Hand-over after the visit to the colleges' purchasing group

The group buys for public technical colleges, whose students learn to load small lathes and mills. It is tendering a framework for about 200 bench-mounted six-axis industrial robot arms a year. Controllers come under another lot and connect through one plug-in connector at the base.

What they need:
- Payload 4 kg, its centre up to 50 mm ahead of the tool face and 30 mm beside it. Reach 591 mm from the base axis to the wrist centre.
- At least 350°/s on the first three axes and 500°/s on the wrist axes.
- Travel of at least ±150° at the base, ±180° in forearm roll and ±110° in wrist bend.
- Repeatability ±0.05 mm.
- Mass at most 30 kg, for a two-person lift.
- Fixed base no wider than 200 mm, and no more than 210 mm behind its axis with the connector fitted, without the mating plug.
- Existing benches have four M8 threads on a 136 mm square and two 6 mm dowels, one 76 mm left and 50 mm forward of the centre, the other diagonally opposite. Existing grippers fit ISO 9409-1-31.5-4-M5.
- Two 4 mm air lines and eight signal wires, available on the forearm.
- Coolant mist and fine chips: IP54.
- The arm must not sink when power fails. It must keep its position reference through a ten-week shutdown, and while any batteries are changed.
- Students will overrun the ends. The first three axes need end stops that survive this at full speed and load.

Bids above €11,000 for the arm, without controller, will not be considered.

We have milling, turning, sheet metal, welding, polymer printing, painting and assembly in house. Regular suppliers cover moulding, die, sand and investment casting, forging, extrusion, gears, plating, rubber and electronics.

**Design reasoning**

**What the stretched arm asks of each joint**

The worst static case is the arm straight out, with 4 kg centred 50 mm beyond the tool face. I set the links at 270 mm and 300 mm, with the forearm axis 30 mm above the elbow axis and the shoulder axis 20 mm ahead of the base axis. That reaches 20 + 270 + √(300² + 30²) = 591.5 mm.

At the shoulder (J2) the load's lever is 0.69 m, so it asks 27 N m. The arm's own weight adds about 34 N m: I estimate 7.9 kg at 0.12 m, 3.1 at 0.29, 2.2 at 0.45 and 1.0 at 0.60. The total is 61 N m. The elbow (J3) needs about 24 N m. Forearm roll (J4) and wrist bend (J5) need about 5.2 N m each, and the flange (J6) 1.2 N m.

Backlash rules out ordinary planetary gears: 3 arcminutes at 0.71 m is 0.6 mm. I use strain-wave gears on all six axes. Small servos run to about 6000 rev/min, so 80:1 gives 450°/s, while 100:1 gives 360 and leaves almost nothing over the 350 asked.

- J1: 400 W, 80:1, 65 N m rated and 170 peak. Its axis is upright, so it only accelerates. With about 4.4 kg m², the motor's rotor included, it reaches 416°/s in 0.19 s.
- J2: 400 W. The motor gives 1.27 × 81 = 103 N m before losses; the drive is rated at 70 against 61, with 175 peak.
- J3: 200 W, 80:1, 35 against 24.
- J4: 100 W, 30:1 behind a 24:40 belt, 5.5 against 5.2.
- J5: 50 W, 80:1, 5.4 against 5.2. Driven one to one it would reach only 450°/s, so its 30:24 belt steps the speed up, to 560°/s.
- J6: 50 W, 50:1, 3.5 against 1.2.

J2 to J5 have brakes. At the joints they hold 105, 104, 17 and 20 N m, well over the static loads.

**Where the motors and the cables go**

Thirteen cables and air tubes and an earth wire must cross the joints. A J1 motor directly under its gear would block the centre, so the motor stands upright behind the axis and drives a hollow gear by belt. A 23 mm tube takes the harness. The base stays 170 mm wide, and a box on its rear closes over the motor and carries the connector.

For the shoulder I compare a one-sided arm with a fork. One-sided is lighter, but the J2 gear's centre holds the motor shaft, and the cables would have to run outside. The fork puts the gear in the left cheek and a bearing on a hollow steel trunnion in the right. The trunnion's 80 mm bore passes the cables, and also the motor, whose corners measure 79 mm across. Elbow and wrist repeat this: drives on the left, cables on the right.

The J3 motor could sit on the elbow axis, but there it would block the cables' way in. I lay it across the arm's neck, 110 mm above J2, with a belt to the elbow. This also takes 1.3 kg × 9.81 × 0.16 m = 2 N m off J2.

At J2 and J3 the support bearing has 0.4 mm of axial float on its trunnion, so the gear's crossed rollers alone locate the link along the axis. The wrist differs. Only 26.5 mm lie between the fork's inner face and the cover's outside, and a housed gear like J4's is 40 mm long; J6's is shorter, at 21 mm, but rated at only 3.5 N m. J5 therefore gets a flat component set between a steel hub and my own cap. Two thin ball bearings 56.5 mm apart carry the wrist; 5.2 N m sideways loads them with 92 N each. One such bearing has end play, so a lapped shim gives 0.05 mm of nip, which the fork's spring turns into an estimated 70 N of preload.

The J2 output is held by twelve M4 screws on a 77 mm circle. At peak each carries 175 / (12 × 0.0385) = 379 N. At a friction coefficient of 0.15 that takes 379 / 0.15 = 2.5 kN of clamp per screw; the tightening torque for it, and the pressure of the heads on the cast arm, must still be worked out.

**Stopping a student's overrun**

At 416°/s the turning arm holds ½ × 4.4 × 7.26² ≈ 116 J, and the load centre 50 mm beyond the flange adds about 7 J. That needs stroke. Two polyurethane bars 15 mm square and 85° long, one for each direction, take it in about 40 mm, roughly 3 kN on average. Standing in the dog's path, bars that long would leave less than ±95° of travel. So they lie in a covered channel round the J1 gear with a steel slider between them. Only the slider's horn stands up, and the dog under the shoulder passes over the rest. J1 turns ±170°.

J2 and J3 have room for only 3° before the links meet. Their 14 mm buffers take teaching speed, not a full-speed crash. Longer ones in the same place won't do, since J2's motor alone presses with 175 / 0.05 = 3.5 kN there, 50 mm from the axis. Both joints need thicker buffers further out on the links, worked out with the motor driving, and a longer stroke, so less travel; the note sets none for them, but the arm will fold less tightly, and whether they fit must still be checked.

**Making 200 a year under the price**

The upper arm milled from solid would start as 122 × 137 × 395 mm, or 18 kg of aluminium. Die casting would need a tool for each link. I choose A356 sand castings for the base, rear box and five links, with 1.5° draft and mostly 2 mm of stock, only where they are milled. Both seats of each fork are bored from the left in one setting, which keeps them in line.

The covers are painted PA12 printed from powder, mostly 2.5 mm thick, because 200 a year doesn't carry six moulds. One forearm cover serves both sides. Trunnions, hub, stops and tool flange are C45 steel; pulleys, J2 and J5 caps, lead tube, wrist nose and collar are 6061 aluminium; cable tubes are turned acetal. Motor plates are laser-cut mild steel with slots for belt tension. The harness guide, motor sleeve and plug holders are PA12. Motors, gears, bearings, belts, seals and connectors are bought.

Covers seal on 1.5 mm foam squeezed to 1 mm, with hard lands at the screws. Silicone sheet seals the flat joints of the rear box and the bottom plate. Lip seals close J1 and J4.

**Cables, assembly and service**

At J2 the harness rolls as a U round the motor. At J4, 300 mm of loose cable takes ±200° of twist, about 670° per metre. Two lithium cells back up the encoders: 2 × 2.4 Ah at 0.4 mA is 12,000 h. Each has its own diode on the battery board, so that one can be changed while the other works.

I build from the base upward: J1 gear and stop, shoulder, upper arm, then the forearm with wrist and elbow as one bench-built unit. The harness is threaded as joints close, and most covers go on near the end. Each pulley has one flange, on opposite sides of the belt, so belts slide on without stretching. The J1 and J4 belts surround the harness, which must be drawn back to change them.

**Check against the note**

- Payload: rated torque covers the static load at the other axes, but J4 and J5 have only about 5% in hand, on an estimated wrist weight, so there it isn't shown. Their average torque over a loading cycle, with friction and cable twist, must be worked out, and continuous duty tested.
- Reach: met, 591.5 mm.
- Speed: met by ratio; 416, 416, 450, 560, 560 and 720°/s.
- Travel: met; ±170°, ±200° and ±125°. J2 reaches its forward limit only with the forearm raised.
- Repeatability and IP54: to be tested. Coolant can creep in between the base and the bench, so the bottom plate has a silicone gasket like the rear box's. Its seat is 4 mm deep: at 3.5 mm the gasket would use up the 0.5 mm that keeps the plate off the bench. The battery board's spacers, whose threads pass through the plate, go in with sealant, and so do the cell holder's screws, whose threads pass through the cell lid.
- Mass: met on an estimate of 26 kg; to be weighed.
- Base: met; 170 mm wide and under 184 mm behind the axis, levers included.
- Bench, gripper, air, signals and single connector: met; four M8 clearance holes on a 136 mm square, 6 mm dowel holes 76 mm to the side and 50 mm along, an ISO 9409-1-31.5-4-M5 flange, two 4 mm air lines and an eight-pole socket on the forearm, and 45 of the connector's 49 poles in use.
- Power failure: J2 to J5 are held. J6 has no brake, so an off-centre load may turn the flange; to be tested, and if it turns, J6 needs a motor with a brake, about 27 mm longer, for which the wrist and the forearm's fork must first be given room.
- Position reference: met for the shutdown, about 500 days by calculation; changing a cell is to be tested.
- End stops: missed on all three axes at full speed and load. J1's bars are sized for an arm that runs free, but its motor may still be driving, which at 170 N m would add about 100 J over the stroke; the buffers of J2 and J3 take only teaching speed. With its motor driving, J1's bars face 116 + 7 + 100 = 223 J instead of 123, or 223 / 0.04 = 5.6 kN on average, so they and what holds them must be sized anew, and tested. The channel has room for longer bars, which cost no travel, but over a longer stroke the motor adds more than those 100 J. J4 to J6 have no stops, so only the controller protects the cables that cross J4 and J5; the buyer must be asked to write their limits, ±200° and ±125°, into the controller's lot.
- Price: not costed, so the €11,000 isn't shown; suppliers' prices and our own hours must be added up before a bid. Sand castings, printed covers, laser-cut plates and the shared forearm cover serve it.
- The life of the twisted J4 cables is also to be tested.

The model that follows doesn't have the new buffers for J1, J2 and J3 yet, nor the new holders for J1's bars. Its release waits for them and for every sum and test named above; J2 and J3, too, are to be run into their ends at full speed and load.

design.py (build123d, millimetres) builds the pieces and their assembly, and ends with product, the parts list, where each made piece names the folder of its shop programs. Its other words: bodies: what moves as one, the first standing still; joins: how the copies of a body hold; joints: a tree, each at 0 in the pose drawn; couples: gears, screws, belts and cables; cables: drawn only; order: each copy with the way it comes from, and how far; show: about six seconds of the product at work; stands: false if it is held, hung or bolted down; mounted: what a wall, door or bench holds; yearly: how many are made in a year; spec: the ratings, loads, sizes and flows of such a product; drives: what moves each axis; tools: tool points with their payload; tolerances: datums, sizes and fits that matter, by piece. Part 1 of 5:

FILE: design.py
"""Six-axis industrial robot arm, 4 kg, 591 mm to the wrist centre.

The arm reaches toward -y; its left is +x. Belts run on the left, the harness on the right.
"""

import math
from functools import cache
from itertools import accumulate
from typing import NamedTuple

from build123d import *


# ---------------------------------------------------------------- axes and pose
J2_AHEAD, J2_HEIGHT = 20, 330
UPPER_ARM, J4_OFFSET, FOREARM, TOOL_FACE = 270, 30, 300, 71
LEAN, FOLD = 31, 43

GROUND = Location()
ARM = Pos(0, -J2_AHEAD, J2_HEIGHT) * Rot(-LEAN, 0, 0)  # z along the upper arm
ELBOW = ARM * Pos(0, 0, UPPER_ARM) * Rot(FOLD, 0, 0)  # -y along the forearm
FORE = ELBOW * Pos(0, 0, J4_OFFSET)
WRIST = FORE * Pos(0, -FOREARM, 0)

# ---------------------------------------------------------------- shop sizes
DRAFT, STOCK, COVER_WALL = 1.5, 2, 2.5
GASKET, GASKET_SHEET = 0.5, 0.6  # silicone between milled faces: squeezed, and as cut
GASKET_SUNK = (GASKET_SHEET - GASKET) / 2
FOAM, FOAM_SHEET = 1, 1.5  # closed-cell foam under the covers and the lid: squeezed, and as cut
SLOPE = math.tan(math.radians(DRAFT))
ROUND = math.sqrt(2) - 1  # the fullness of a section that is a circle; 1 would be a rectangle
PITCH = {2.5: 0.45, 3: 0.5, 4: 0.7, 5: 0.8, 6: 1, 8: 1, 12: 1.5}  # M8 and M12 are the fine threads of the fittings and the plug
CLEAR = {2.5: 2.9, 3: 3.4, 4: 4.5, 5: 5.5, 6: 6.6, 8: 9}
HEAD = {2.5: 4.5, 3: 5.5, 4: 7, 5: 8.5, 6: 10}
BUTTON = {2.5: 4.7, 3: 5.7, 4: 7.6, 5: 9.5, 6: 10.5}
SPOT = {2.5: 5, 3: 6, 4: 7.5, 5: 9.5, 6: 11, 8: 18}
SINK = {3: 6.9, 4: 9.2}  # for ISO 10642
POCKET = {2.5: 5.6, 3: 6.6}  # round a head in a cover
WASHER = {3: (3.2, 7, 0.5), 4: (4.3, 9, 0.8), 5: (5.3, 10, 1)}  # ISO 7089
KEY = {2.5: 2, 3: 2.5, 4: 3, 5: 4, 6: 5}
KEYWAY = {8: (3, 1.8, 1.4), 11: (4, 2.5, 1.8), 14: (5, 3, 2.3)}  # DIN 6885, by the shaft: wide, deep in the shaft, deep in the hub
END_SCREW = {8: 3, 11: 4, 14: 5}  # in a shaft's end
END_WASHER = {3: (3.2, 12, 0.8), 4: (4.3, 15, 1.2), 5: (5.3, 20, 1.5)}
SLIP, SLIDE, TIGHT = 0.03, 0.015, 0.02  # off the diameter of a pilot, and of a seat on which a bearing slides; off the bore for a pin
SNUG = 0.01  # off a steel bore for a miniature bearing
BOND = 0.02  # on an aluminium bearing seat, for retaining compound: a press that a thin ring bears would let go when the seat is warm
FLOAT = 0.4  # at J2 and J3 the support bearing slides so far on its trunnion; the reducer's crossed rollers alone set the link along the axis
SEAL_GRIP = (0.8, 0.3)  # a free seal is so much smaller at the lip, and larger outside


def level(z, way=1, y=0):
    """A face that looks up or down."""
    return Plane((0, y, z), (1, 0, 0), (0, 0, way))


def side(x, way, y=0, z=0):
    """A face that looks left or right; its x runs to the rear."""
    return Plane((x, y, z), (0, 1, 0), (way, 0, 0))


def ahead(s, way=1, z=0, x=0):
    """A face s in front of its link's origin, that looks forward or back; its x runs to the left."""
    return Plane((x, -s, z), (1, 0, 0), (0, -way, 0))


def back(plane):
    """The same face, seen from behind."""
    return Plane(plane.origin, plane.x_dir, -plane.z_dir)


def ring(circle, count, start=None):
    """Places on a bolt circle; without a start they straddle the x axis."""
    start = 180 / count if start is None else start
    return [(circle / 2 * math.cos(a), circle / 2 * math.sin(a)) for a in (math.radians(start + 360 * k / count) for k in range(count))]


def four(u, v):
    return [(u, v), (-u, v), (-u, -v), (u, -v)]


def flip(points):
    """The same places on the face seen from behind."""
    return [(u, -v, *rest) for u, v, *rest in points]


def polar(radius, angle):
    return radius * math.cos(math.radians(angle)), radius * math.sin(math.radians(angle))


# ---------------------------------------------------------------- bought drives
class Motor(NamedTuple):
    """A servo motor, ordered with its shaft cut to length and tapped: keyed for a pulley, or with a flat for a wave generator."""

    rating: str
    frame: float
    length: float
    shaft_d: float
    shaft: float  # its length
    plugs: float  # its sockets or leads, behind the flange
    grams: int

    big = property(lambda m: m.frame == 60)
    pilot = property(lambda m: 50 if m.big else 30)
    flat = property(lambda m: m.shaft_d / 2 - 1)
    flange = property(lambda m: 8 if m.big else 4)
    screw = property(lambda m: 4 if m.big else 3)
    corner = property(lambda m: 4.75 if m.big else 3)  # the case stands back so far from its screws
    shaft_screw = property(lambda m: END_SCREW[m.shaft_d])
    label = property(lambda m: f"{m.rating}, sealed shaft {m.shaft_d} x {m.shaft}")
    holes = property(lambda m: ring(70 if m.big else 46, 4))


MOTORS = {
    "J1": Motor("AC servo motor 400 W 200 V, 1.27 N m, 60 frame, 17-bit absolute encoder", 60, 91, 14, 18, 60, 1250),
    "J2": Motor("AC servo motor 400 W 200 V, 1.27 N m, 60 frame, 24 V brake 1.3 N m, 17-bit absolute encoder, flying leads", 60, 115, 14, 30, 42, 1700),
    "J3": Motor("AC servo motor 200 W 200 V, 0.64 N m, 60 frame, 24 V brake 1.3 N m, 17-bit absolute encoder, flying leads", 60, 98, 11, 14, 70, 1300),
    "J4": Motor("AC servo motor 100 W 200 V, 0.32 N m, 40 frame, 24 V brake 0.32 N m, 17-bit absolute encoder", 40, 95, 8, 10, 68, 660),
    "J5": Motor("AC servo motor 50 W 200 V, 0.16 N m, 40 frame, 24 V brake 0.32 N m, 17-bit absolute encoder", 40, 82, 8, 12, 60, 550),
    "J6": Motor("AC servo motor 50 W 200 V, 0.16 N m, 40 frame, 17-bit absolute encoder, flying leads", 40, 55, 8, 22, 21, 340),
}
SHAFT_SHOULDER, END_TAP = 3, 2.4  # the shoulder stands so far off a motor's flange; a shaft is tapped so many diameters deep


class Bolts(NamedTuple):
    circle: float
    count: int
    size: float
    start: float = None

    at = property(lambda b: ring(b.circle, b.count, b.start))


class Reducer(NamedTuple):
    """A strain-wave unit. Lengths count from the output face into the unit."""

    size: int
    ratio: int
    style: str
    output_d: float
    flange: tuple  # across, from, to
    body: tuple  # across, from, to
    cam: tuple  # across, from, to
    shaft: tuple  # across, from, to
    bore: float
    ring: Bolts
    sunk: float  # the ring's screws
    output: Bolts
    tapped: float
    grams: int

    length = property(lambda r: max(r.flange[2], r.body[2]))
    label = property(lambda r: f"strain wave reducer size {r.size}, ratio {r.ratio}, {r.style}" + ", with crossed-roller output bearing and seals" * ("set" not in r.style))


REDUCERS = {
    "J1": Reducer(25, 80, "hollow shaft", 85, (110, 17, 36), (74, 36, 42), (61, 8, 20), (38, 2, 60), 29, Bolts(102, 12, 4), 0, Bolts(77, 12, 4), 10, 2100),
    "J2": Reducer(25, 80, "hat type", 85, (110, 15, 34), (110, 15, 34), (61, 7, 18), (26, 2, 22), 14, Bolts(102, 12, 4), 0, Bolts(77, 12, 4, 0), 10, 1350),
    "J3": Reducer(20, 80, "input shaft", 54, (90, 28, 35), (73, 4, 28), (46, 14, 24), (14, 14, 35.5), 0, Bolts(81, 8, 4), 4, Bolts(32, 8, 6), 10, 1150),
    "J4": Reducer(17, 30, "hollow shaft", 60, (80, 17, 40), (80, 17, 40), (41, 11, 22), (25, -24.5, 39), 19, Bolts(72, 8, 3), 0, Bolts(48, 8, 3), 9, 1000),
    "J5": Reducer(14, 80, "flat cup component set 50 x 11, 5.4 N m rated and 16 N m peak, its wave generator with a shaft", 36, (50, 6.5, 11), (36, 0, 11), (35, 6.8, 10.8), (9.4, 2.8, 10.6), 0,
                  Bolts(44, 6, 3, 0), 0, Bolts(17, 9, 3), 1.4, 75),
    "J6": Reducer(11, 50, "flat", 30, (53, 0.5, 3.5), (40, 3.5, 21), (25, 10, 17), (14, 10, 20), 8, Bolts(47, 8, 2.5, 0), 0, Bolts(14, 6, 3), 7, 150),
}
J1_SHAFT_SCREWS = Bolts(33.5, 6, 3)  # in the end of the hollow shaft
J4_SHAFT_SCREWS = (0, 120, 240)  # radial M3 in the hollow shaft
J5_CAM_RECESS, J5_SHAFT_COLLAR = (17, 0.6), (6.6, 0.4, 0.2)  # round the input bearing's flange: across, deep; at the pilot bearing's inner ring: across, long, end play


class Pulley(NamedTuple):
    """HTD teeth from z = 0 to the width, with one flared flange under them. A keyed one is clamped between its shaft's shoulder and a sunk washer."""

    pitch: int
    teeth: int
    bore: float
    width: float
    flange: float
    hub: tuple  # across, long; under the flange, or over the teeth if the length is negative
    sunk: float = 0
    key: float = 0  # its length

    d = property(lambda p: round(p.teeth * p.pitch / math.pi - (1.14 if p.pitch == 5 else 0.76), 2))
    groove = property(lambda p: (3.2, 2.2, 0.45) if p.pitch == 5 else (1.8, 1.2, 0.3))  # wide, deep, the radius of the tips
    rim = property(lambda p: round(p.d + (4 if p.pitch == 5 else 3)))
    low = property(lambda p: -p.flange - max(p.hub[1], 0))
    high = property(lambda p: p.width - min(p.hub[1], 0))
    grip = property(lambda p: p.high - p.low - p.sunk)  # from the shoulder to the washer


PULLEYS = {
    "J1 pulley": Pulley(5, 36, 38, 10.5, 1.5, (0, 0)),
    "J1 motor pulley": Pulley(5, 36, 14, 10.5, 1.5, (24, 6), 2.5, 14),
    "J3 pulley": Pulley(5, 18, 11, 10.5, 1, (0, 0), 3, 8),
    "J3 motor pulley": Pulley(5, 18, 11, 10.5, 1, (20, 3.5), 3.5, 10),
    "J4 pulley": Pulley(3, 40, 25, 7.5, 1, (32, 9)),
    "J4 motor pulley": Pulley(3, 24, 8, 7.5, 1, (14, 1), 2, 6),
    "J5 pulley": Pulley(3, 24, 8, 6.8, 0.8, (10, -0.3), 1.7, 6),
    "J5 motor pulley": Pulley(3, 30, 8, 6.8, 0.8, (14, 3.4), 1.7, 8),
}
J1_WEB, FLARE = 3.5, 0.3  # the J1 pulley is screwed to its shaft through a web; a flange falls away so far at its rim
BELTS = {"J1": (5, 68, 9), "J3": (5, 83, 9), "J4": (3, 62, 6), "J5": (3, 87, 6)}  # pitch, teeth, width
BELT_BACK, TENSION_TRAVEL = {5: 1.7, 3: 1.2}, 3
J1_SPAN, J3_SPAN, J4_SPAN, J5_SPAN = 80, 162.5, 44.3, 90  # between the pulleys


class Bearing(NamedTuple):
    """A thin sealed ball bearing. Its outer ring lies against a shoulder, bonded in aluminium or pressed into steel; its inner ring slides onto its seat."""

    number: str
    bore: float
    outside: float
    width: float
    grams: float
    flange: tuple = ()  # on the outer ring: across, thick

    seat = property(lambda b: b.outside + BOND)


BEARINGS = {
    "J2 bearing": Bearing("6817", 85, 110, 13, 270),
    "J3 bearing": Bearing("6809", 45, 58, 7, 40),
    "J5 bearing": Bearing("6706", 30, 37, 4, 8),
    "J5 output bearing": Bearing("6708", 40, 50, 6, 23),
    "J5 pilot bearing": Bearing("685", 5, 11, 5, 2),
    "J5 input bearing": Bearing("MF148", 8, 14, 4, 2.4, (15.6, 0.8)),
}


class Plug(NamedTuple):
    """A latched in-line plug in its socket. Power and encoder housings don't mate, and each axis has a coding key of its own."""

    kind: str
    wide: float
    long: float
    code: str
    colour: str

    label = property(lambda p: f"latched in-line {p.kind}, plug and socket with coding key {p.code}")


PLUGS = {
    "J3 power": Plug("power connector, 6 poles, 400 V 8.5 A", 10.6, 30, "B", "black"),
    "J2 power": Plug("power connector, 6 poles, 400 V 8.5 A", 10.6, 30, "A", "black"),
    "J2 encoder": Plug("signal connector, 8 poles, 50 V 2 A", 8.6, 22, "A", "white"),
    "J3 encoder": Plug("signal connector, 8 poles, 50 V 2 A", 8.6, 22, "B", "white"),
    "J6 encoder": Plug("signal connector, 8 poles, 50 V 2 A", 8.6, 22, "C", "white"),
    "J6 power": Plug("power connector, 4 poles, 400 V 5 A", 7.6, 22, "C", "black"),
}
ARM_PLUGS, J6_PLUGS = list(PLUGS)[:4], list(PLUGS)[4:]
PLUG_HIGH, PLUG_WAIST, PLUG_GAP = 8, (0.6, 14), 0.4  # the waist, by which a cradle holds it: deep, long
PLUG_KEY, PLUG_CODES = (1.2, 1), {"A": -1.8, "B": 1.8, "C": 0}  # the keyway, wide and deep; its place beside the middle


class Clip(NamedTuple):
    """A rubber-lined P-clip."""

    bore: float
    wide: float
    reach: float  # from its screw to the cables
    screw: float

    rise = property(lambda c: c.bore / 2 + CLIP_FOOT)


CLIPS, CLIP_FOOT = {"Elbow clip": Clip(15, 12, 13.5, 4), "Forearm clip": Clip(12, 12, 12, 4), "Lead clip": Clip(7.4, 9, 9, 3)}, 1.6


class Support(NamedTuple):
    """A bearing in the moving link, on a hollow steel trunnion that is screwed to the right cheek."""

    bearing: Bearing
    shoulder: float  # the link's bore behind the bearing
    pilot: tuple  # across, long
    flange: tuple  # across, thick
    way: float  # the harness passes here
    bolts: Bolts
    play: float = FLOAT  # between the trunnion's step and the inner ring


# The J5 trunnion's step bears on its bearing, and the fork's spring preloads both wrist bearings: the shim under the flange is lapped to a nip of 0.05 +-0.02
J5_TRUNNION_SHIM = (32.4, 0.5)  # bore, thick
SUPPORTS = {
    "J2": Support(BEARINGS["J2 bearing"], 104, (91, 13), (110, 4), 80, Bolts(101, 6, 4)),
    "J3": Support(BEARINGS["J3 bearing"], 54, (49, 9), (63, 3), 39, Bolts(56, 6, 3)),
    "J5": Support(BEARINGS["J5 bearing"], 35, (32, 9 + J5_TRUNNION_SHIM[1]), (45, 2), 25, Bolts(39, 4, 2.5), play=0),
}

# ---------------------------------------------------------------- ranges and stops
RANGES = {"J1": (-170, 170), "J2": (-87, 140), "J3": (-205, 65), "J4": (-200, 200), "J5": (-125, 125), "J6": (-360, 360)}  # from upright and square
OVERRUN = 0.4  # from the controller's limit until a dog touches its stop
# At J1 the shoulder's dog meets the horn of a slider, which lies between two long buffers in the channel round the reducer.
J1_STOP, J1_DOG, J1_DOG_SCREWS, J1_DOG_SUNK = 64, (40, 15, 6), [(-13, 0), (13, 0)], (8, 2.5)  # radius; the foot, which is let into the shoulder as a key
J1_BLADE = (4, 5.5)  # degrees to each side, high
J1_SLIDER, J1_HORN = (55.5, 74.5, 15, 18.5), (60, 71, 7.5)  # inner and outer radius, degrees to each side, high; the horn's radii and height
J1_BUFFER, J1_STROKE = (15, 85), 36  # square, which leaves it room to swell inward and under the keeper, and degrees long; degrees
J1_BLOCK_SCREWS, J1_BLOCK_SUNK, J1_BLOCK_PIN = [(-10, 0), (10, 0)], 8, (6, 24)  # in the blocks behind the buffers
J1_KEEPER = (92, 149, 1.5)  # it roofs the channel: bore, outside, thick
BUFFER, BUFFER_GRIP, BUFFER_OFFSET, STOP_GROOVE = (14, 12), 0.2, 1, (11.4, 12)  # J2 and J3: a plug lies a little outward of its groove, which keeps it in
J2_STOP, J2_DOG = 50, (9.5, 17, 22.5)  # radius; wide, degrees to each end's centre, long
J3_STOP, J3_FINGER, J3_DOG, J3_DOG_SCREWS = 37.5, (14, 10, 19), (36, 13, 5), [(-13, 1), (13, 1)]
MARK, SMALL_MARK = 3, 2  # the zero marks are pairs of holes, which a gauge with two pins lines up

# ---------------------------------------------------------------- base
BASE_D, BASE_H, BASE_WALL = 170, 174, 8
FOOT, FOOT_H, FOOT_NOTCH, FOOT_CORNER = 168, 15, 76, 20
FOOT_HOLES, FOOT_DOWELS = four(68, 68), [(76, -50), (-76, 50)]
FOOT_SEAT, FOOT_BLEND = 11.5, 5
COLLAR_D, COLLAR_BORE, COLLAR_TOP = 160, 150, 183
DECK, DECK_UNDER, DECK_PADS = 162, 150, 128
BOTTOM_D, BOTTOM_T, BOTTOM_SEAT, BOTTOM_SCREWS = 161, 3, 4, ring(144, 4)
BOX_W, BOX_LOW, BOX_HIGH, BOX_WALL = 110, 20, 162, 5
BOX_SEAM, BOX_SEAT, BOX_CROWN, BOX_EAVES = 88, 140, 156, 133
BOX_MID = (BOX_LOW + BOX_HIGH) / 2
BOX_SCREWS, BOX_SCREW_SEAT = four(46, 62), 126
PANEL, PANEL_T, PANEL_WINDOW, PANEL_SCREWS = (96, 114), 4, (86, 94), four(37, 51.5)
PLUG_X, PLUG_CUTOUT, PLUG_SCREWS = -20.5, (35, 66), four(16, 41.5)  # size 10B bulkhead housing
HOLDER_AT, HOLDER_SCREWS, CELL_PITCH = (24.5, -11), [(0, -20), (0, 20)], 15
CELL_LID, CELL_WINDOW, CELL_LID_SCREWS = (41, 73), (33, 57), [(0, -32.5), (0, 32.5)]
INLETS = [(15, 33), (33, 33)]  # air
BOARD, BOARD_T, BOARD_CORNER, BOARD_SCREWS, BOARD_Y, STANDOFF_H = (72, 44), 1.6, 2, four(32, 18), -30, 8
BOARD_PLUGS, BOARD_CELLS = [(8.4 * k - 21, 13) for k in range(6)], [(-14, -14), (14, -14)]
J1_FACE, MOTOR_PLATE_T = 198, 4
J1_PLATE, DECK_PAD = (88, 39.5, 112), (10, 24)  # wide, from, to
J1_PLATE_SCREWS = [(37, 47), (37, 59), (-37, 47), (-37, 59)]
J1_TIE_POST, J1_TONGUE, J1_TIE_Z = (17, 25), (16, 12), 106  # behind the axis and long; the plate's tongue, wide and to
BASE_EARTH, EARTH_DEPTH = (-58, 10), 8
EARTH_BAR, EARTH_BAR_Y, EARTH_BAR_SCREWS = (78, 9, 6.5), -54, [(-34, 0), (34, 0)]
EARTH_WAYS = [6 * k - 27 for k in range(10)]  # along the bar
BASE_MARK = 168  # its height

# ---------------------------------------------------------------- shoulder
# height, half width, front, rear, fullness
SHOULDER_ROWS = [(169, 90, -90, 90, ROUND), (193, 90, -90, 90, ROUND), (198, 90, -87, 87, 0.43), (202, 90, -78, 79, 0.49), (207, 90, -69, 71, 0.55),
                 (215, 90, -61, 64, 0.62), (226, 90, -56, 60, 0.67), (238, 91, -54, 58, 0.69), (254, 94, -54, 56, 0.71), (272, 99, -61, 53, 0.76),
                 (288, 100, -74, 51, 0.79), (305, 100, -83.5, 49.5, 0.8), (322, 100, -88, 48.5, 0.8), (J2_HEIGHT, 100, -88.5, 48.5, 0.8)]
SKIRT, SEAL_J1, SKIRT_ROOF, DOG_SEAT = 175, (COLLAR_D, 170, 6), 190, 189
SHOULDER_GAP, GAP_FLOOR, GAP_CORNER = 52, 236, 8.5  # half width
SHOULDER_FLOOR, SHOULDER_WAY, HATCH_D = 206, 56, 85
SHOULDER_ROOM = [(SHOULDER_FLOOR + 1.5, 82, -50, 52, 30), (224, 83, -47, 50, 28), (254, 86, -45, 47, 25), (269, 90, -49, 45, 24)]  # height, left, front, rear, corner
SHOULDER_SEAM, SHOULDER_LEDGE, CAP_FACE = 64, 195, 93
LEDGE_LINE = (34, 50, 2.4, 1.4)  # the cover's lower seam runs on round the ring: from and to, in degrees from the front and the rear; wide, deep
SHOULDER_WINDOW = (56, 207, 229)  # wide, from, to
SHOULDER_COVER_SCREWS, SHOULDER_COVER_SEAT = [(-82, 327), (-46, 257), (-52, 203), (42, 327), (47, 257), (52, 203)], 71
J1_MARK = (14, 6, 177, 196)  # wide, proud, from, to
J2_MARKS = (55, 47)  # across: in the front of the left cheek, and of the arm's barrel
LID, LID_T, LID_SCREWS = (94, 96), 3, four(33, 39)
SHOULDER_EARTHS = [(40, 211.8), (-38, 211.8)]
TUBE_J1 = (27, 23, 69.6, 3, 76)  # outside, bore, flange, its thickness, length
TUBE_J1_SCREWS = ring(64, 2, 90)
SHOULDER_CLAMP = 252
GUIDE, GUIDE_ENDS, GUIDE_DUCT = (70.2, 1.5), (-82, -14), 50  # a fixed cup over the J2 motor: across, wall; from, to; degrees to each side of its duct
GUIDE_EAR, GUIDE_COLLAR, GUIDE_SCREWS = (11, 2.5), (79.2, 9), ring(98, 2, 0)

# ---------------------------------------------------------------- upper arm
# height, right side, front, rear, edge radius, where the left cover starts to sweep back
ARM_ROWS = [(0, 53, -68.3, 68.3, 1.5, 53), (12, 53, -67.2, 67.8, 1.5, 53), (26, 53, -63, 66.5, 1.5, 53), (42, 53, -54, 65, 3, 52), (58, 52.5, -44, 64, 6, 50),
            (78, 51.5, -34, 63, 8, 48.5), (90, 51.8, -30, 63, 8, 48.5), (104, 55.5, -28, 63, 8, 50.5), (130, 65, -27, 63, 8, 56.5), (160, 76, -28, 63, 8, 68),
            (190, 81.5, -31, 63, 8, 75), (215, 82, -41, 62, 8, 76), (240, 82, -52, 60, 8, 76), (260, 82, -56.5, 58, 8, 76), (UPPER_ARM, 82, -57, 57, 8, 76)]
ARM_LEFT, SWEEP = 84, 1.1
FORK_NOTCH = (40, 23, 5.5, 11)  # a chamfer on the front of the fork's bottom: its radius, where it starts, how far forward and down it goes
BARREL, ARM_GAP, CROTCH, ARM_SEAM = 51, 53, 200, 61  # half widths, and the centre of the fork's bottom
ARM_KNEE, ARM_TAPER, ARM_COVER_END = 136, 18, 78  # under the knee the right seam slopes in
ARM_RELIEF = [(-85, -85), (85, -85), (85, 76), (56, 71), (0, 71), (-22, 84), (-40, 105), (-85, 105)]  # clears the shoulder's left cheek
BARREL_ROOM, J2_MOTOR_FACE, J2_FACE = 60, 36, 48
# height, right, left, front, rear
NECK_ROWS = [(36, -30, 30, -42, 44), (58, -34, 36, -36, 56), (80, -38, 42, -27, 57), (104, -42, 45, -22, 57), (130, -50, 49, -21, 57), (162, -52, 52, -22, 57)]
ARM_WINDOW = (-12, 48, 112, 176)  # front, rear, from, to
ARM_COVER_SCREWS = [(-44, 280), (-36, 232), (-22, 196), (-19, 149), (53.5, 236), (56, 202)]
ARM_COVER_SEATS, ARM_COVER_POCKETS = [74, 74, 74, 65, 74, 74], [8, 8, 8, 15, 8, 8]  # the pocket at the knee is a wide scoop
ARM_LOW_SCREWS, ARM_LOW_SEAT, ARM_LOW_POCKET = [(-23, 48), (54, 47), (53, 10)], 3.5, 11  # rearward, and down the slope from the knee
BELT_COVER_SCREWS, BELT_COVER_SEAT = [(-44, 294), (36, 305), (-26, 205), (55, 215), (-14, 150), (56, 152)], 66
J3_FACE, J3_MOTOR_Y, J3_PADS, J3_MARK = 33, 26, (80, 91), (-46.5, 0)
J3_MARK_LAND = 3  # a rib in the cable cover presses its gasket so wide round the zero hole
J3_MOTOR_Z = UPPER_ARM - math.sqrt(J3_SPAN**2 - J3_MOTOR_Y**2)
J3_PLATE = [(-29, -31, 5), (30, -31, 5), (30, 31, 3), (22, 35, 3), (22, 50, 3), (28, 54, 3), (28, 84, 5), (-29, 84, 5)]  # about the motor
J3_MOTOR_ROOM = 1.5  # milled all round the motor and behind it, wherever the core has left less
J3_PLATE_SCREWS = [(-7, 54), (-11, 76), (22, 62), (22, 76)]
ARM_CLAMP, ARM_EARTHS = (12, 217), [(41, 246.5), (-14, 309)]
BRIDGE, BRIDGE_SCREWS = (62, 42, 2), [(-37, 0), (37, 0)]  # it clamps the harness and holds four plugs: span, half length, wall
BRIDGE_PLUGS = 23  # their middles lie so far below the clamp
SLEEVE_ENDS, SLEEVE_SLOT, SLEEVE_TIE = (-12.5, 23.5), 27, (8, 22, 33, 57.3)  # on the J2 motor; its tie goes from, to along the axis and outward

# ---------------------------------------------------------------- elbow
# ahead, half width, bottom, top, fullness below and above, widest line
ELBOW_ROWS = [(-66, 30, -22, 58, 0.55, 0.45, 24), (-63, 38, -29, 67, 0.6, 0.47, 24), (-56, 45, -37, 76, 0.65, 0.49, 24), (-46, 48, -43, 80, 0.69, 0.5, 24),
              (-25, 50, -52, 82, 0.74, 0.52, 24), (0, 50, -56, 82, 0.76, 0.52, 24), (25, 50, -54, 82, 0.74, 0.52, 24), (47, 49, -46, 82, 0.68, 0.5, 26),
              (66, 48, -34, 81, 0.57, 0.46, 28), (88, 47, -21, 78, 0.46, 0.43, 30), (113, 46, -16, 76, ROUND, ROUND, J4_OFFSET)]
ELBOW_SIDE, ELBOW_DISC, ELBOW_WALL, ELBOW_SEAM, ELBOW_NOSE = 52, 98, 5, -46, 109
ELBOW_PAD, ELBOW_PAD_HOLES = (18, 21, 47, 87), [(0, -27), (0, -41)]  # wide, from, to, top
ELBOW_CAP_SCREWS, ELBOW_CAP_SEAT = [(37, -25), (-37, -25), (39, 44), (-39, 44)], -51
J3_WALL, J3_BOSS, J4_WALL, J4_FACE, J4_WAY, J4_CHAMBER = 27, 35, 64, 72, 42, 83
ELBOW_EARTHS = [(29, 58), (-39, 33)]
ELBOW_POST_AT, ELBOW_POST = (-4, 16), 12  # it carries the harness's clip: beside and over the J4 axis, and long
SEAL_J4 = (80, 86, 4)
J4_PLATE_FACE, PLATE_T = 46, 3
J4_PLATE_SCREWS = [(-26, 10), (-26, 50), (8, 62)]
# The plate is open to one side round the cable tube: it comes off past the harness, and a gauge reaches the belt
J4_PLATE = [(-21, -35, 4), (20, -35, 4), (20, 9, 2), (4, 18.5, 4), (-11.5, 18.5, 11.5), (-11.5, 41.5, 11.5), (20, 41.5, 3), (20, 69, 8), (-14, 69, 8), (-31, 55, 5), (-31, 2, 5), (-21, -6, 4)]
TUBE_J4 = (18, 15.5, 32, 2, 71)

# ---------------------------------------------------------------- forearm
# ahead, half width, bottom, top, fullness
FOREARM_HALF = 54
FOREARM_ROWS = [(106, 45, -45, 45, ROUND), (118, 46, -45, 45, 0.43), (140, 49.5, -46, 46, 0.5), (168, 52.5, -46, 46, 0.58), (205, FOREARM_HALF, -45, 45, 0.65),
                (245, FOREARM_HALF, -42.5, 42.5, 0.71), (280, FOREARM_HALF, -37, 37, 0.78), (FOREARM, FOREARM_HALF, -35.5, 35.5, 0.8)]
FOREARM_REAR, FOREARM_WALL, FOREARM_BULKHEAD = 110, 4.5, 123
FOREARM_SEAM, FOREARM_COVER_REAR, FOREARM_COVER_WALL = 36, 166, 2
FOREARM_GAP, FOREARM_CROTCH, SCOOP = 27.5, 252, (18, 214, 47)  # the scoop starts so high, and runs out so far ahead and so high
FOREARM_COVER_SCREWS, FOREARM_COVER_SEAT = [(174, 33.5), (254, 34), (254, -34), (174, -33.5)], 39.5
FOREARM_TIP_SCREW, FOREARM_TIP_SEAT, FOREARM_TIP_BOSS = (FOREARM + 31.5, 0), 43.5, 6.8  # the boss leaves a wall round the screw
FOREARM_WINDOW = (172, 234, 29)  # from, to, half height
PORT_PAD, PORTS, SOCKET_AT = (42, 142, 190, 47), [(-11.5, -178), (11.5, -178)], [(0, -153)]
PORT_BOSS = (36, 146, 186, 38)  # inside, for the threads: wide, from, to, underside
FOREARM_CLIP, CLIP_PLATE, CLIP_POSTS, CLIP_POST = 158, (-23, 6, -17, 5), [(-18, 0), (-18, -12)], 18  # ahead; its plate and posts, about its screw
FOREARM_CHEEK = 7  # the wall under each cover
J4_MARK, J4_MARK_HOLES = (10, 97, 112, 134, 48), (104, 117)  # lugs on elbow and forearm: wide, from, the forearm's from and to, top
# The cap clamps the J5 output bearing's outer ring against a shoulder in the cheek, through the circular spline and a shim that is lapped to a nip of 0.02
J5_SHOULDER, J5_SHIM = (47.5, 1), (47, 49.8, 0.3)  # bore, thick; bore, outside, thick
J5_BEARING_SEAT = FOREARM_GAP + J5_SHOULDER[1]
J5_FACE = J5_BEARING_SEAT + BEARINGS["J5 output bearing"].width + J5_SHIM[2] - REDUCERS["J5"].flange[1]
J5_HUB, J5_CLAMP_RING = (42, 3, 38), (11.2, 23.5, 0.8)  # the hub's flange, across and thick, and its bore; under the flexspline's screws
J5_CAP, J5_CAP_FLAT, J5_CAP_BOLTS, J5_CAP_SUNK = (61, 6.3), 27.5, Bolts(56, 6, 2.5), 2.5
J5_PULLEY_ROOMS = [(27, 16.2), (10, 16.6)]  # in the cover, over the pulley and its screw: across, and deep from the seam
FOREARM_EARTH, LEAD_CLIP = (-260, 2), (-264, -13)
J6_PLUGS_AT, PLUG_HOLDER, PLUG_HOLDER_SCREWS = (-242, 1), (20, 38, 2), [(0, -15), (0, 15)]
J5_PLATE, J5_PLATE_SCREWS = (62, 48), four(27, 14)

# ---------------------------------------------------------------- wrist
WRIST_D, WRIST_SIDE, WRIST_REAR, NOSE_ROOT, NOSE_D = 66, 27, -22, 34, 54
WRIST_POCKET, POCKET_CORNER, J6_MOTOR_FACE, J6_FACE = 41, 5.4, 21, 58
WRIST_CAP_END, WRIST_CAP_SEAT, WRIST_CAP_SCREWS = -38, -26, four(23.8, 16)
WRIST_CAP_CORNER = 12  # of the room for the encoder; it leaves a wall behind the screw pockets
J5_MARK, J5_SLOT, NOSE_MARK = (5, 7, 4), 2.5, 43  # wide, high, proud; the slot in it; the hole in the nose, ahead of the axis
J6_MARK = 67.5  # on the faces of flange and collar
LEAD_TUBE, GROMMET = (23, 22, 20, 11.5), (21.5, 6)  # outside, spigot, bore, length; its grommet, free
LEAD_NOTCHES = (6, 25)  # the J6 leads run out through them from the motor's corners while it slides in: wide, apart
COLLAR, COLLAR_SUNK = (54, 40.6, 7.5), 2.7  # outside, bore, thick; it leaves the flange's pilot 6 long
TOOL_D, TOOL_RECESS, TOOL_BOLTS, TOOL_PIN = 40, (20, 10), Bolts(31.5, 4, 5), 5  # ISO 9409-1-31.5-4-M5
CLAMP = (56, 5.5, 11, 10, 0.8)  # the harness saddle: span, rise, foot, width, thickness
CLAMP_SCREWS = [(-34.5, 0), (34.5, 0)]
CLAMP_TAPE, TIE = (54, 10, 0.75), (3.6, 1)  # foam tape of 1.5, as the cables squeeze it; a cable tie, wide and thick


# ---------------------------------------------------------------- outlines and sculpted bodies
def outline(corners, z=0, conic=False):
    """A closed wire through corners (u, v), or (u, v, radius) where they are rounded."""
    points, bends = [Vector(c[0], c[1], z) for c in corners], []
    for k, (p, corner) in enumerate(zip(points, corners)):
        a, b = (points[k - 1] - p).normalized(), (points[(k + 1) % len(points)] - p).normalized()
        half, r = math.radians(a.get_angle(b)) / 2, corner[2] if len(corner) > 2 else 0
        start, end = p + a * (r / math.tan(half)), p + b * (r / math.tan(half))
        if r and conic:
            bends.append((start, end, [Edge.make_bezier(start, p, end, weights=[1, math.sin(half), 1])]))
        else:
            bends.append((start, end, [Edge.make_tangent_arc(start, -a, end)] if r else []))
    edges = []
    for (_, end, arc), (start, _, _) in zip(bends, bends[1:] + bends[:1]):
        edges += arc + ([Edge.make_line(end, start)] if (start - end).length > 1e-6 else [])
    return Wire(edges)


def frame(u0, u1, v0, v1, r=0):
    """The corners of a rectangle."""
    return [(u0, v0, r), (u1, v0, r), (u1, v1, r), (u0, v1, r)]


def centred(size, r=0, at=(0, 0)):
    return frame(at[0] - size[0] / 2, at[0] + size[0] / 2, at[1] - size[1] / 2, at[1] + size[1] / 2, r)


def arc_slot(radius, start, end, width):
    """The corners of a short curved slot about the origin, with round ends."""
    half, middle, r = (end - start) / 2, (start + end) / 2, width / 2
    apex = lambda at: (*polar(at / math.cos(math.radians(half)), middle), at)
    tip = lambda at, way: (*polar(math.hypot(at, r), middle + way * (half + math.degrees(math.atan2(r, at)))), r)
    return [apex(radius + r), tip(radius + r, 1), tip(radius - r, 1), apex(radius - r), tip(radius - r, -1), tip(radius + r, -1)]


def sector(inner, outer, half):
    """The corners of a piece of a ring, half degrees to each side of +y."""
    arc = lambda r, way: [polar(r, 90 - way * half), (0, r / math.cos(math.radians(half)), r), polar(r, 90 + way * half)]
    return arc(outer, 1) + arc(inner, -1)


def prism(plane, corners, height):
    return Solid.extrude(plane * Face(outline(corners)), plane.z_dir * height)


def drum(plane, d, height, at=(0, 0), end=None):
    """A cylinder that stands on the plane, or a cone to the diameter end."""
    foot = Plane(plane.from_local_coords(at), plane.x_dir, plane.z_dir)
    return Solid.make_cone(d / 2, end / 2, height, foot) if end else Solid.make_cylinder(d / 2, height, foot)


def turned(profile, plane=Plane.XY):
    """A solid of revolution from (diameter, height) corners."""
    return Solid.revolve(plane * (Plane.XZ * Face(outline([(d / 2, *rest) for d, *rest in profile]))), 360, Axis(plane.origin, plane.z_dir))


def block(width, y0, y1, z0, z1, r=0):
    """A lug or core print across the parting at x = 0, with draft to both sides."""
    lean = width / 2 * SLOPE
    ends = [Plane.YZ * outline(frame(y0 + i, y1 - i, z0 + i, z1 - i, r), x) for x, i in ((-width / 2, lean), (0, 0), (width / 2, lean))]
    return Solid.make_loft(ends, ruled=True)


def barrel(d, width):
    """A drum along x, with draft to both sides of the parting."""
    end = d - width * SLOPE
    return turned([(0, -width / 2), (end, -width / 2), (d, 0), (end, width / 2), (0, width / 2)], side(0, 1))


def eased(rows, step):
    """Rows at even steps, on curves that pass through the given ones and never overshoot them."""
    gaps = [math.hypot(b[0] - a[0], max(abs(v - u) for u, v in zip(a[1:4], b[1:4]))) for a, b in zip(rows, rows[1:])]
    rates = [[(v - u) / h for u, v in zip(a, b)] for a, b, h in zip(rows, rows[1:], gaps)]
    slopes = [rates[0], *([2 * p * q / (p + q) if p * q > 0 else 0 for p, q in zip(a, b)] for a, b in zip(rates, rates[1:])), rates[-1]]
    marks, count, out = [0, *accumulate(gaps)], round(sum(gaps) / step), []
    for i in range(count + 1):
        s = marks[-1] * i / count
        k = min(sum(m <= s for m in marks[1:]), len(gaps) - 1)
        t, h = (s - marks[k]) / gaps[k], gaps[k]
        out.append([(1 + 2 * t) * (1 - t) ** 2 * a + t * (1 - t) ** 2 * h * p + t * t * (3 - 2 * t) * b + t * t * (t - 1) * h * q
                    for a, b, p, q in zip(rows[k], rows[k + 1], slopes[k], slopes[k + 1])])
    return out


def inside(rows, wall):
    """The rows of the room that a wall leaves; where the skin slopes, they move in further."""
    out = []
    for k, row in enumerate(rows):
        a, b = rows[max(k - 1, 0)], rows[min(k + 1, len(rows) - 1)]
        deep = [wall * min(math.hypot(1, (b[i] - a[i]) / (b[0] - a[0])), 1.8) for i in (1, 2, 3)]
        out.append((row[0], row[1] - deep[0], row[2] + deep[1], row[3] - deep[2], *row[4:]))
    return out


def oval(z, half, low, high, full_low, full_high=None, mid=None):
    """A section of four conics, which lean away from the parting at x = 0."""
    mid, full_high = (low + high) / 2 if mid is None else mid, full_high or full_low
    edges = []
    for tip, full, hand, way in ((low, full_low, 1, 1), (high, full_high, 1, -1), (high, full_high, -1, 1), (low, full_low, -1, -1)):
        lean = math.copysign(half * SLOPE * min((full - ROUND) / 0.1, 1), mid - tip)
        points = [(0, tip, z), (hand * half, tip + lean, z), (hand * half, mid, z)]
        edges.append(Edge.make_bezier(*points[::way], weights=[1, full / (1 - full), 1]))
    return Wire(edges)


def slab(z, right, front, rear, r, sweep, left=ARM_LEFT):
    """A section of the upper arm: creased at the parting, and swept back on the belt's side."""
    edge = front + sweep * SLOPE
    return outline([(0, front), (sweep, edge, r), (left, edge + SWEEP * (left - sweep), min(r + 3, 6)), (left, rear - left * SLOPE, max(r, 4)),
                    (0, rear), (-right, rear - right * SLOPE, r), (-right, front + right * SLOPE, r)], z, conic=True)


def round_end(section, way):
    """Closes a limb about its joint's axis: the rear half of its last section, turned through half a circle."""
    box = section.bounding_box()
    y, z = box.center().Y, box.center().Z
    rim = [e for e in Face(section).split(Plane.XZ.offset(-y), Keep.BOTTOM).edges() if e.center().Y > y + 0.01]
    ends = sorted((v for e in rim for v in e.vertices() if abs(v.Y - y) < 0.01), key=lambda v: v.X)
    return Solid.revolve(Face(Wire([*rim, Edge.make_line(ends[0], ends[-1])])), 180, Axis((0, y, z), (way, 0, 0)))


def limb(sections, start=False, end=False):
    ends = [round_end(section, way) for section, way, wanted in ((sections[0], -1, start), (sections[-1], 1, end)) if wanted]
    return Solid.make_loft(sections).fuse(*ends) if ends else Solid.make_loft(sections)


def beyond(plane, reach=500):
    """All that lies in front of a face."""
    return prism(plane, centred((2 * reach, 2 * reach)), reach)


# ---------------------------------------------------------------- machined features; each looks toward its tool
class Bore(NamedTuple):
    """A round seat with a lead-in; one that fits is finished with a boring head, and one in line from the other cheek."""

    plane: Plane
    d: float
    depth: float
    lead: float = 0
    fit: bool = False
    in_line: bool = False

    def solids(self):
        mouth = [(self.d, -self.lead), (self.d + 2 * self.lead, 0)] if self.lead else [(self.d, 0)]
        return [turned([(0, -self.depth), (self.d, -self.depth), *mouth, (0, 0)], self.plane)]


class Recess(NamedTuple):
    """A round seat on the far side of a wall, cut through the bore in it."""

    plane: Plane
    d: float
    depth: float
    through: float

    def solids(self):
        return [drum(back(self.plane), self.d, self.depth)]


class Flat(NamedTuple):
    """A face, step or pocket: all inside the corners goes, from the plane up to the height."""

    plane: Plane
    corners: list
    height: float

    def solids(self):
        return [prism(self.plane, self.corners, self.height)]


class Land(NamedTuple):
    """A ring-shaped face round a spigot."""

    plane: Plane
    d: float
    outside: float
    height: float
    lead: float = 0

    def solids(self):
        d, h = self.d, self.height
        return [turned([(d, 0), (self.outside, 0), (self.outside, h), (d - 2 * self.lead, h), (d, h - self.lead)], self.plane)]


class Boss(NamedTuple):
    """A face round a spigot of any outline."""

    plane: Plane
    corners: list
    outside: float
    height: float

    def solids(self):
        return [drum(self.plane, self.outside, self.height) - prism(self.plane, self.corners, self.height)]


class Holes(NamedTuple):
    """kind: drill, ream, spot (flat-bottomed), or tap, whose depth is the thread's."""

    plane: Plane
    at: list
    d: float
    depth: float
    kind: str = "drill"

    core = property(lambda h: round(20 * (h.d - PITCH[h.d])) / 20 if h.kind == "tap" else round(h.d - 0.2, 1) if h.kind == "ream" else h.d)
    drilled = property(lambda h: h.depth + (3 * PITCH[h.d] if h.kind == "tap" else 1 if h.kind == "ream" else 0))
    tip = property(lambda h: h.drilled + (0 if h.kind == "spot" else 0.3 * h.core))

    def solids(self):
        step = [(self.d, -self.depth), (self.core, -self.depth)] if self.core != self.d else []
        hole = turned([(0, 0), (self.d, 0), *step, (self.core, -self.drilled), (0, -self.tip)])
        return [self.plane.location * Pos(p) * hole for p in self.at]


class Slots(NamedTuple):
    """Slots along the plane's y, for tensioning a belt."""

    plane: Plane
    at: list
    width: float
    travel: float
    depth: float

    def solids(self):
        return [prism(self.plane, centred((self.width, self.width + self.travel), self.width / 2, p), -self.depth) for p in self.at]


class Groove(NamedTuple):
    """The arc in which a stop dog runs or sits."""

    plane: Plane
    radius: float
    start: float
    end: float
    width: float
    depth: float

    def solids(self):
        at = lambda r, angle: Vector(r, 0, 0).rotate(Axis.Z, angle)
        half, middle, over = self.width / 2, (self.start + self.end) / 2, math.degrees(math.atan2(self.width / 2, self.radius))
        tip, outer, inner = math.hypot(self.radius, half), self.radius + half, self.radius - half
        points = [at(outer, self.start), at(outer, middle), at(outer, self.end), at(tip, self.end + over), at(inner, self.end), at(inner, middle), at(inner, self.start), at(tip, self.start - over)]
        rim = Wire([Edge.make_three_point_arc(points[k], points[k + 1], points[(k + 2) % 8]) for k in (0, 2, 4, 6)])
        return [Solid.extrude(self.plane * Face(rim), -self.plane.z_dir * self.depth)]


class Sunk(NamedTuple):
    """Clearance holes for countersunk screws."""

    plane: Plane
    at: list
    size: float
    depth: float

    holes = property(lambda s: cleared(s.plane, s.at, s.size, s.depth))

    def solids(self):
        d, sink = CLEAR[self.size], SINK[self.size]
        return [self.plane.location * Pos(p) * turned([(0, 0), (sink, 0), (d, (d - sink) / 2), (d, -self.depth), (0, -self.depth)]) for p in self.at]


def cut(*features):
    """Takes features off the part that is being built: faces and seats one by one, then the holes."""
    holes = [solid for feature in features if isinstance(feature, Holes) for solid in feature.solids()]
    for solids in [feature.solids() for feature in features if not isinstance(feature, Holes)] + [holes] * bool(holes):
        add(solids, mode=Mode.SUBTRACT, clean=False)


def moved(points, to):
    return [(u + to[0], v + to[1], *rest) for u, v, *rest in points]


def tapped(plane, bolts, depth):
    return Holes(plane, bolts.at, bolts.size, depth, "tap")


def cleared(plane, at, size, depth):
    return Holes(plane, at, CLEAR[size], depth)


class Casting(NamedTuple):
    """A casting as it leaves the sand: its skin, the rooms in it, the prints that reach out through it, and the lugs that stand in both."""

    skin: Part
    rooms: list
    prints: list
    lugs: list = []

    def cores(self):
        hollows = [*self.rooms, *self.prints]
        if not hollows:
            return []
        core = hollows[0]
        for hollow in hollows[1:]:
            core = core.fuse(hollow)
        for lug in self.lugs:
            core = core.cut(lug)
        return core.solids()

    def solid(self):
        body = self.skin
        for core in self.cores():
            body = body.cut(core)
        return body


def core_print(plane, d, inward, outward=22):
    """A cored hole in a side wall, from inward behind the plane out to its print."""
    return drum(plane.offset(-inward), d, inward + outward, end=d - 2 * (inward + outward) * SLOPE)


def notches(plane, at, w, toward, flare=0):
    """Screw pockets of width w in a cover, from the plane outward; each opens toward an angle, in degrees, or not at all."""
    out = []
    for (u, v), aim in zip(at, toward):
        if aim is None:
            out.append(drum(plane, w, 45, (u, v)))
        else:
            shape = [(-w / 2, -w / 2 + flare / 4, w / 2 - 1), (14, -w / 2 - flare, 0), (14, w / 2 + flare, 0), (-w / 2, w / 2 - flare / 4, w / 2 - 1)]
            out.append(prism(Plane(plane.location * Pos(u, v) * Rot(0, 0, aim)), shape, 45))
    return out


def pocket_walls(plane, at, pocket, toward, wall=1.8, flare=0):
    """What stands round those pockets inside the cover, down to its seam."""
    w = pocket + 2 * wall
    shape = [(-w / 2, -w / 2 + flare / 4, w / 2 - 1.5), (16, -w / 2 - flare), (16, w / 2 + flare), (-w / 2, w / 2 - flare / 4, w / 2 - 1.5)]
    return [prism(Plane(plane.offset(-2).location * Pos(p) * Rot(0, 0, 180 if aim is None else aim)), shape, 50) for p, aim in zip(at, toward)]


def seam_face(part, plane):
    """The face with which a cover lies on the plane, in the plane's own coordinates."""
    flat = [f for f in part.faces().filter_by(GeomType.PLANE) if abs(plane.to_local_coords(f.center()).Z) < 0.01 and abs(f.normal_at().dot(plane.z_dir)) > 0.999]
    return plane.to_local_coords(max(flat, key=lambda f: f.area))


def sheet(face, thickness):
    with BuildPart() as part:
        extrude(face, thickness, dir=(0, 0, 1))
    return part.part


# ================================================================ base
BOX_FACE, BOX_BACK = ahead(-BOX_SEAM, -1, BOX_MID), ahead(-BOX_SEAT, -1, BOX_MID)
BOX_H, BOX_PARTING = BOX_HIGH - BOX_LOW, -3

@cache
def base_casting():
    half, bore, mouth = FOOT / 2, BASE_D - 2 * BASE_WALL, COLLAR_BORE - 2 * STOCK
    plan = [(0, -half - 2), (half - FOOT_CORNER, -half, 10), (half, FOOT_CORNER - half, 10), (half, half - FOOT_CORNER, 10), (half - FOOT_CORNER, half, 10)]
    plan += [(-p[0], -p[1], *p[2:]) for p in plan]
    neck = COLLAR_D + 2 * STOCK
    with BuildPart() as skin:
        add(prism(level(-10), plan, 40) & block(FOOT + 4, -100, 100, -20, FOOT_H))
        toe, root = BASE_D + 2 * FOOT_BLEND + 1, FOOT_SEAT + 1.4
        add(prism(level(-10), plan, 40) & turned([(0, 0), (toe, 0), (toe, root), (BASE_D - 0.2, root, FOOT_BLEND), (BASE_D - 0.2, root + FOOT_BLEND + 1), (0, root + FOOT_BLEND + 1)]))
        add(prism(level(-10), centred((200, FOOT_NOTCH)), 40), mode=Mode.SUBTRACT)
        add(turned([(0, -10), (BASE_D, -10), (BASE_D, BASE_H + 1), (neck, BASE_H + 5), (neck, COLLAR_TOP + 10), (0, COLLAR_TOP + 10)]))
        add(block(BOX_W, 40, BOX_SEAM + STOCK + 1.5, BOX_LOW - 1, BOX_HIGH + 1, 2))
        add(block(BASE_D + 2, -100, 100, -STOCK - 2, COLLAR_TOP + STOCK + 2), mode=Mode.INTERSECT)
    lugs = [drum(level(1.5), 16, 18, p) for p in BOTTOM_SCREWS]
    lugs += [drum(BOX_FACE.offset(-18), 15, 18 + STOCK, p) for p in BOX_SCREWS if p[1] > 0]
    lugs += [prism(level(DECK_PADS - STOCK), centred(DECK_PAD, 4, (x, (J1_PLATE_SCREWS[0][1] + J1_PLATE_SCREWS[1][1]) / 2)), 30) for x in (-J1_PLATE_SCREWS[0][0], J1_PLATE_SCREWS[0][0])]
    hole = REDUCERS["J1"].body[0] - 2 * STOCK
    room = turned([(0, -40), (bore, -40), (bore, DECK_UNDER, 6), (hole, DECK_UNDER), (hole, DECK + STOCK), (mouth, DECK + STOCK, 3), (mouth, COLLAR_TOP + 40), (0, COLLAR_TOP + 40)])
    rear = block(BOX_W - 2 * BOX_WALL, 30, BOX_SEAM + 28, BOX_LOW + BOX_WALL, DECK_UNDER - 0.5, 5)
    gaps = [block(FOOT_NOTCH, *sorted((way * 66, way * 102)), -24, FOOT_H + 1.5).cut(drum(level(-6), BASE_D + 0.2, 40)) for way in (-1, 1)]
    return Casting(skin.part, [], [room & block(BASE_D, -100, 100, -28, COLLAR_TOP + 28), rear, *gaps], lugs)


J1_BLOCKS = [Rot(0, 0, way * (2 * J1_SLIDER[2] + J1_BUFFER[1])) * Pos(0, J1_STOP, DECK) for way in (-1, 1)]
BASE_FOOT_HOLES = cleared(level(FOOT_H), FOOT_HOLES, 8, FOOT_H + 5)
BASE_BOLT_SEATS = [Holes(level(FOOT_H), FOOT_HOLES, SPOT[8], FOOT_H - FOOT_SEAT, "spot")]
BASE_TOP = [
    Flat(level(COLLAR_TOP), centred((200, 200)), 6),
    Land(level(BASE_H), COLLAR_D, BASE_D + 10, COLLAR_TOP - BASE_H, 0.8),
    Bore(level(COLLAR_TOP), COLLAR_BORE, COLLAR_TOP - DECK),
    Bore(level(DECK), REDUCERS["J1"].body[0], DECK - DECK_UNDER + 1, 0.5, True),
    tapped(level(DECK), REDUCERS["J1"].ring, DECK - DECK_UNDER + 1.5),
    *[Holes(Plane(place), J1_BLOCK_SCREWS, 6, DECK - DECK_UNDER + 2, "tap") for place in J1_BLOCKS],
    *[Holes(Plane(place), [(0, 0)], J1_BLOCK_PIN[0] - TIGHT, DECK - DECK_UNDER + 1, "ream") for place in J1_BLOCKS],
]
BASE_UNDER = [
    Flat(level(0, -1), centred((200, 200)), 6),
    Bore(level(0, -1), BOTTOM_D + 1, BOTTOM_SEAT),
    Holes(level(BOTTOM_SEAT, -1), BOTTOM_SCREWS, 4, 9, "tap"),
    Holes(level(0, -1), flip(FOOT_DOWELS), 6, FOOT_H, "ream"),
]
BASE_REAR = [
    Flat(BOX_FACE, centred((140, 180)), 6),
    Flat(ahead(1.5 - J1_PLATE[1], -1), frame(-49.5, 49.5, -DECK_PADS, 22 - DECK_PADS, 6.5), BOX_SEAM - J1_PLATE[1] + 1.5),
    Holes(BOX_FACE, BOX_SCREWS, 4, 9, "tap"),
]
BASE_PADS = [Holes(level(DECK_PADS, -1), flip(J1_PLATE_SCREWS), 4, 10, "tap"), Holes(ahead(BASE_D / 2), [(0, BASE_MARK)], MARK, 3),
             Holes(level(DECK_UNDER, -1), flip([BASE_EARTH, *moved(EARTH_BAR_SCREWS, (0, EARTH_BAR_Y))]), 4, EARTH_DEPTH, "tap")]


def make_base():
    with BuildPart() as base:
        add(base_casting().solid())
        cut(BASE_FOOT_HOLES, *BASE_BOLT_SEATS, *BASE_TOP, *BASE_UNDER, *BASE_REAR, *BASE_PADS)
    return base.part


def box_body(inset, front):
    """The rear box: a cast cup with its draft along y, and a crowned back."""
    w, h, depth = BOX_W - 2 * inset, BOX_H - 2 * inset, BOX_CROWN - BOX_SEAM + 4
    taper = 2 * depth * SLOPE
    cup = Solid.make_loft([BOX_FACE * outline(centred((w, h), 9 - inset), front), BOX_FACE * outline(centred((w - taper, h - taper), 8 - inset), depth)], ruled=True)
    crown = [(60, -100), (BOX_EAVES - 16 - inset, -100), (BOX_CROWN - 5 - inset, -36, 60), (BOX_CROWN + 1 - inset, 0, 100), (BOX_CROWN - 5 - inset, 36, 60), (BOX_EAVES - 16 - inset, 100), (60, 100)]
    return cup & prism(side(-70, 1, 0, BOX_MID), crown, 140)


@cache
def box_casting():
    depth, top = BOX_SEAT - BOX_SEAM, BOX_CROWN - BOX_SEAM
    taper = lambda size, r, start, end: Solid.make_loft([BOX_FACE * outline(centred([s - 2 * abs(z - start) * SLOPE for s in size], r), z) for z in (start, end)], ruled=True)
    with BuildPart() as skin:
        add(box_body(0, BOX_PARTING))
        add(taper((PANEL[0] - 1, 200), 2, top + 2, depth + STOCK), mode=Mode.SUBTRACT)
    room = box_body(BOX_WALL, BOX_PARTING) & beyond(back(BOX_BACK.offset(-6)))
    mouth = taper((BOX_W - 2 * BOX_WALL, BOX_H - 2 * BOX_WALL), 9 - BOX_WALL, BOX_PARTING, BOX_PARTING - 22)
    window = taper([s - 2 * STOCK for s in PANEL_WINDOW], 6, depth - 7, top + 14)
    columns = [drum(BOX_FACE.offset(BOX_PARTING), 12, depth, (1.04 * u, 1.03 * v), end=17) for u, v in BOX_SCREWS]
    return Casting(skin.part, [room], [mouth, window], columns)


BOX_FRONT = [Flat(back(BOX_FACE.offset(GASKET)), centred((140, 180)), 7)]
BOX_REAR = [
    Flat(BOX_BACK, centred((PANEL[0] + 2, 180)), BOX_CROWN - BOX_SEAT + 2),
    Flat(BOX_BACK.offset(-8), centred(PANEL_WINDOW, 6.5), 8),
    Holes(BOX_BACK, PANEL_SCREWS, 4, 8, "tap"),
    cleared(BOX_BACK, BOX_SCREWS, 4, BOX_SEAT - BOX_SEAM),
    Holes(BOX_BACK, BOX_SCREWS, SPOT[4], BOX_SEAT - BOX_SCREW_SEAT, "spot"),
]


def make_rear_box():
    with BuildPart() as box:
        add(box_casting().solid())
        cut(*BOX_FRONT, *BOX_REAR)
    return box.part


def plate(corners, thickness, holes=(), slots=(), windows=()):
    """A flat piece on z = 0. holes: (places, diameter); slots: (places, width, travel along y)."""
    with BuildPart() as flat:
        with BuildSketch():
            add(Face(outline(corners)))
            for places, d in holes:
                with Locations(*places):
                    Circle(d / 2, mode=Mode.SUBTRACT)
            for places, width, travel in slots:
                with Locations(*places):
                    SlotCenterToCenter(travel, width, 90, mode=Mode.SUBTRACT)
            for window in windows:
                add(Face(outline(window)), mode=Mode.SUBTRACT)
        extrude(amount=thickness)
    return flat.part


def flat_ring(bore, outside, thickness, holes=(), windows=()):
    return plate(centred((outside, outside), outside / 2), thickness, [([(0, 0)], bore), *holes], windows=windows)


def make_box_gasket():
    rim = [frame(-BOX_W / 2 + BOX_WALL, BOX_W / 2 - BOX_WALL, -60, 60, 15)]
    return plate(centred((BOX_W - 1, BOX_H - 1), 9), GASKET_SHEET, [(BOX_SCREWS, CLEAR[4])], windows=rim)


def make_panel_gasket():
    return plate(centred(PANEL, 4), GASKET_SHEET, [(PANEL_SCREWS, CLEAR[4])], windows=[centred(PANEL_WINDOW, 6.5)])


PANEL_TAPS = [Holes(level(PANEL_T), moved(PLUG_SCREWS, (PLUG_X, 0)), 4, PANEL_T + 2, "tap"), Holes(level(PANEL_T), moved(CELL_LID_SCREWS, HOLDER_AT), 3, PANEL_T + 1.5, "tap")]
CELL_LID_HOLES = [Holes(level(PANEL_T), HOLDER_SCREWS, 3, PANEL_T + 1.5, "tap"), cleared(level(PANEL_T), CELL_LID_SCREWS, 3, PANEL_T + 0.5)]


def panel_blank():
    return plate(centred(PANEL, 4), PANEL_T, [(PANEL_SCREWS, CLEAR[4]), (INLETS, 8.4)], windows=[centred(PLUG_CUTOUT, 2, (PLUG_X, 0)), centred(CELL_WINDOW, 1, HOLDER_AT)])


def cell_lid_blank():
    return plate(centred(CELL_LID, 4), PANEL_T)


def make_cell_lid():
    """The backup cells come out with it."""
    with BuildPart() as lid:
        add(cell_lid_blank())
        cut(*CELL_LID_HOLES)
    return lid.part


def make_cell_lid_gasket():
    return plate(centred(CELL_LID, 4), GASKET_SHEET, [(CELL_LID_SCREWS, CLEAR[3])], windows=[centred(CELL_WINDOW, 1)])


def make_connector_plate():
    with BuildPart() as panel:
        add(panel_blank())
        cut(*PANEL_TAPS)
    return panel.part


BOARD_POSTS = Holes(level(BOTTOM_T), moved(BOARD_SCREWS, (0, BOARD_Y)), 3, BOTTOM_T + 1.5, "tap")
BOTTOM_HOLES = Sunk(level(0, -1), BOTTOM_SCREWS, 4, BOTTOM_T + 1)


def bottom_blank():
    with BuildPart() as bottom:
        Cylinder(BOTTOM_D / 2, BOTTOM_T, align=(Align.CENTER, Align.CENTER, Align.MIN))
    return bottom.part


def make_bottom_plate():
    with BuildPart() as bottom:
        add(bottom_blank())
        cut(BOTTOM_HOLES, BOARD_POSTS)
    return bottom.part


def make_bottom_gasket():
    """It reaches inward round the screws, so that nothing creeps in along them."""
    return flat_ring(132, BOTTOM_D, GASKET_SHEET, [(BOTTOM_SCREWS, CLEAR[4])])


def make_battery_board():
    return plate(centred(BOARD, BOARD_CORNER), BOARD_T, [(BOARD_SCREWS, 3.2)])


# ================================================================ shoulder
def on_j2(x, way):
    return side(x, way, -J2_AHEAD, J2_HEIGHT)


def upright(plane, points):
    """Places (rearward, up) in the coordinates of a side face."""
    return [(u, v * plane.z_dir.X, *rest) for u, v, *rest in points]


@cache
def shoulder_skin(wall=0):
    rows = eased(SHOULDER_ROWS, 4)
    return limb([oval(*row) for row in (inside(rows, wall) if wall else rows)], end=True)


J2_WAY = SUPPORTS["J2"].pilot[0] + 1  # the boring head passes the left cheek here
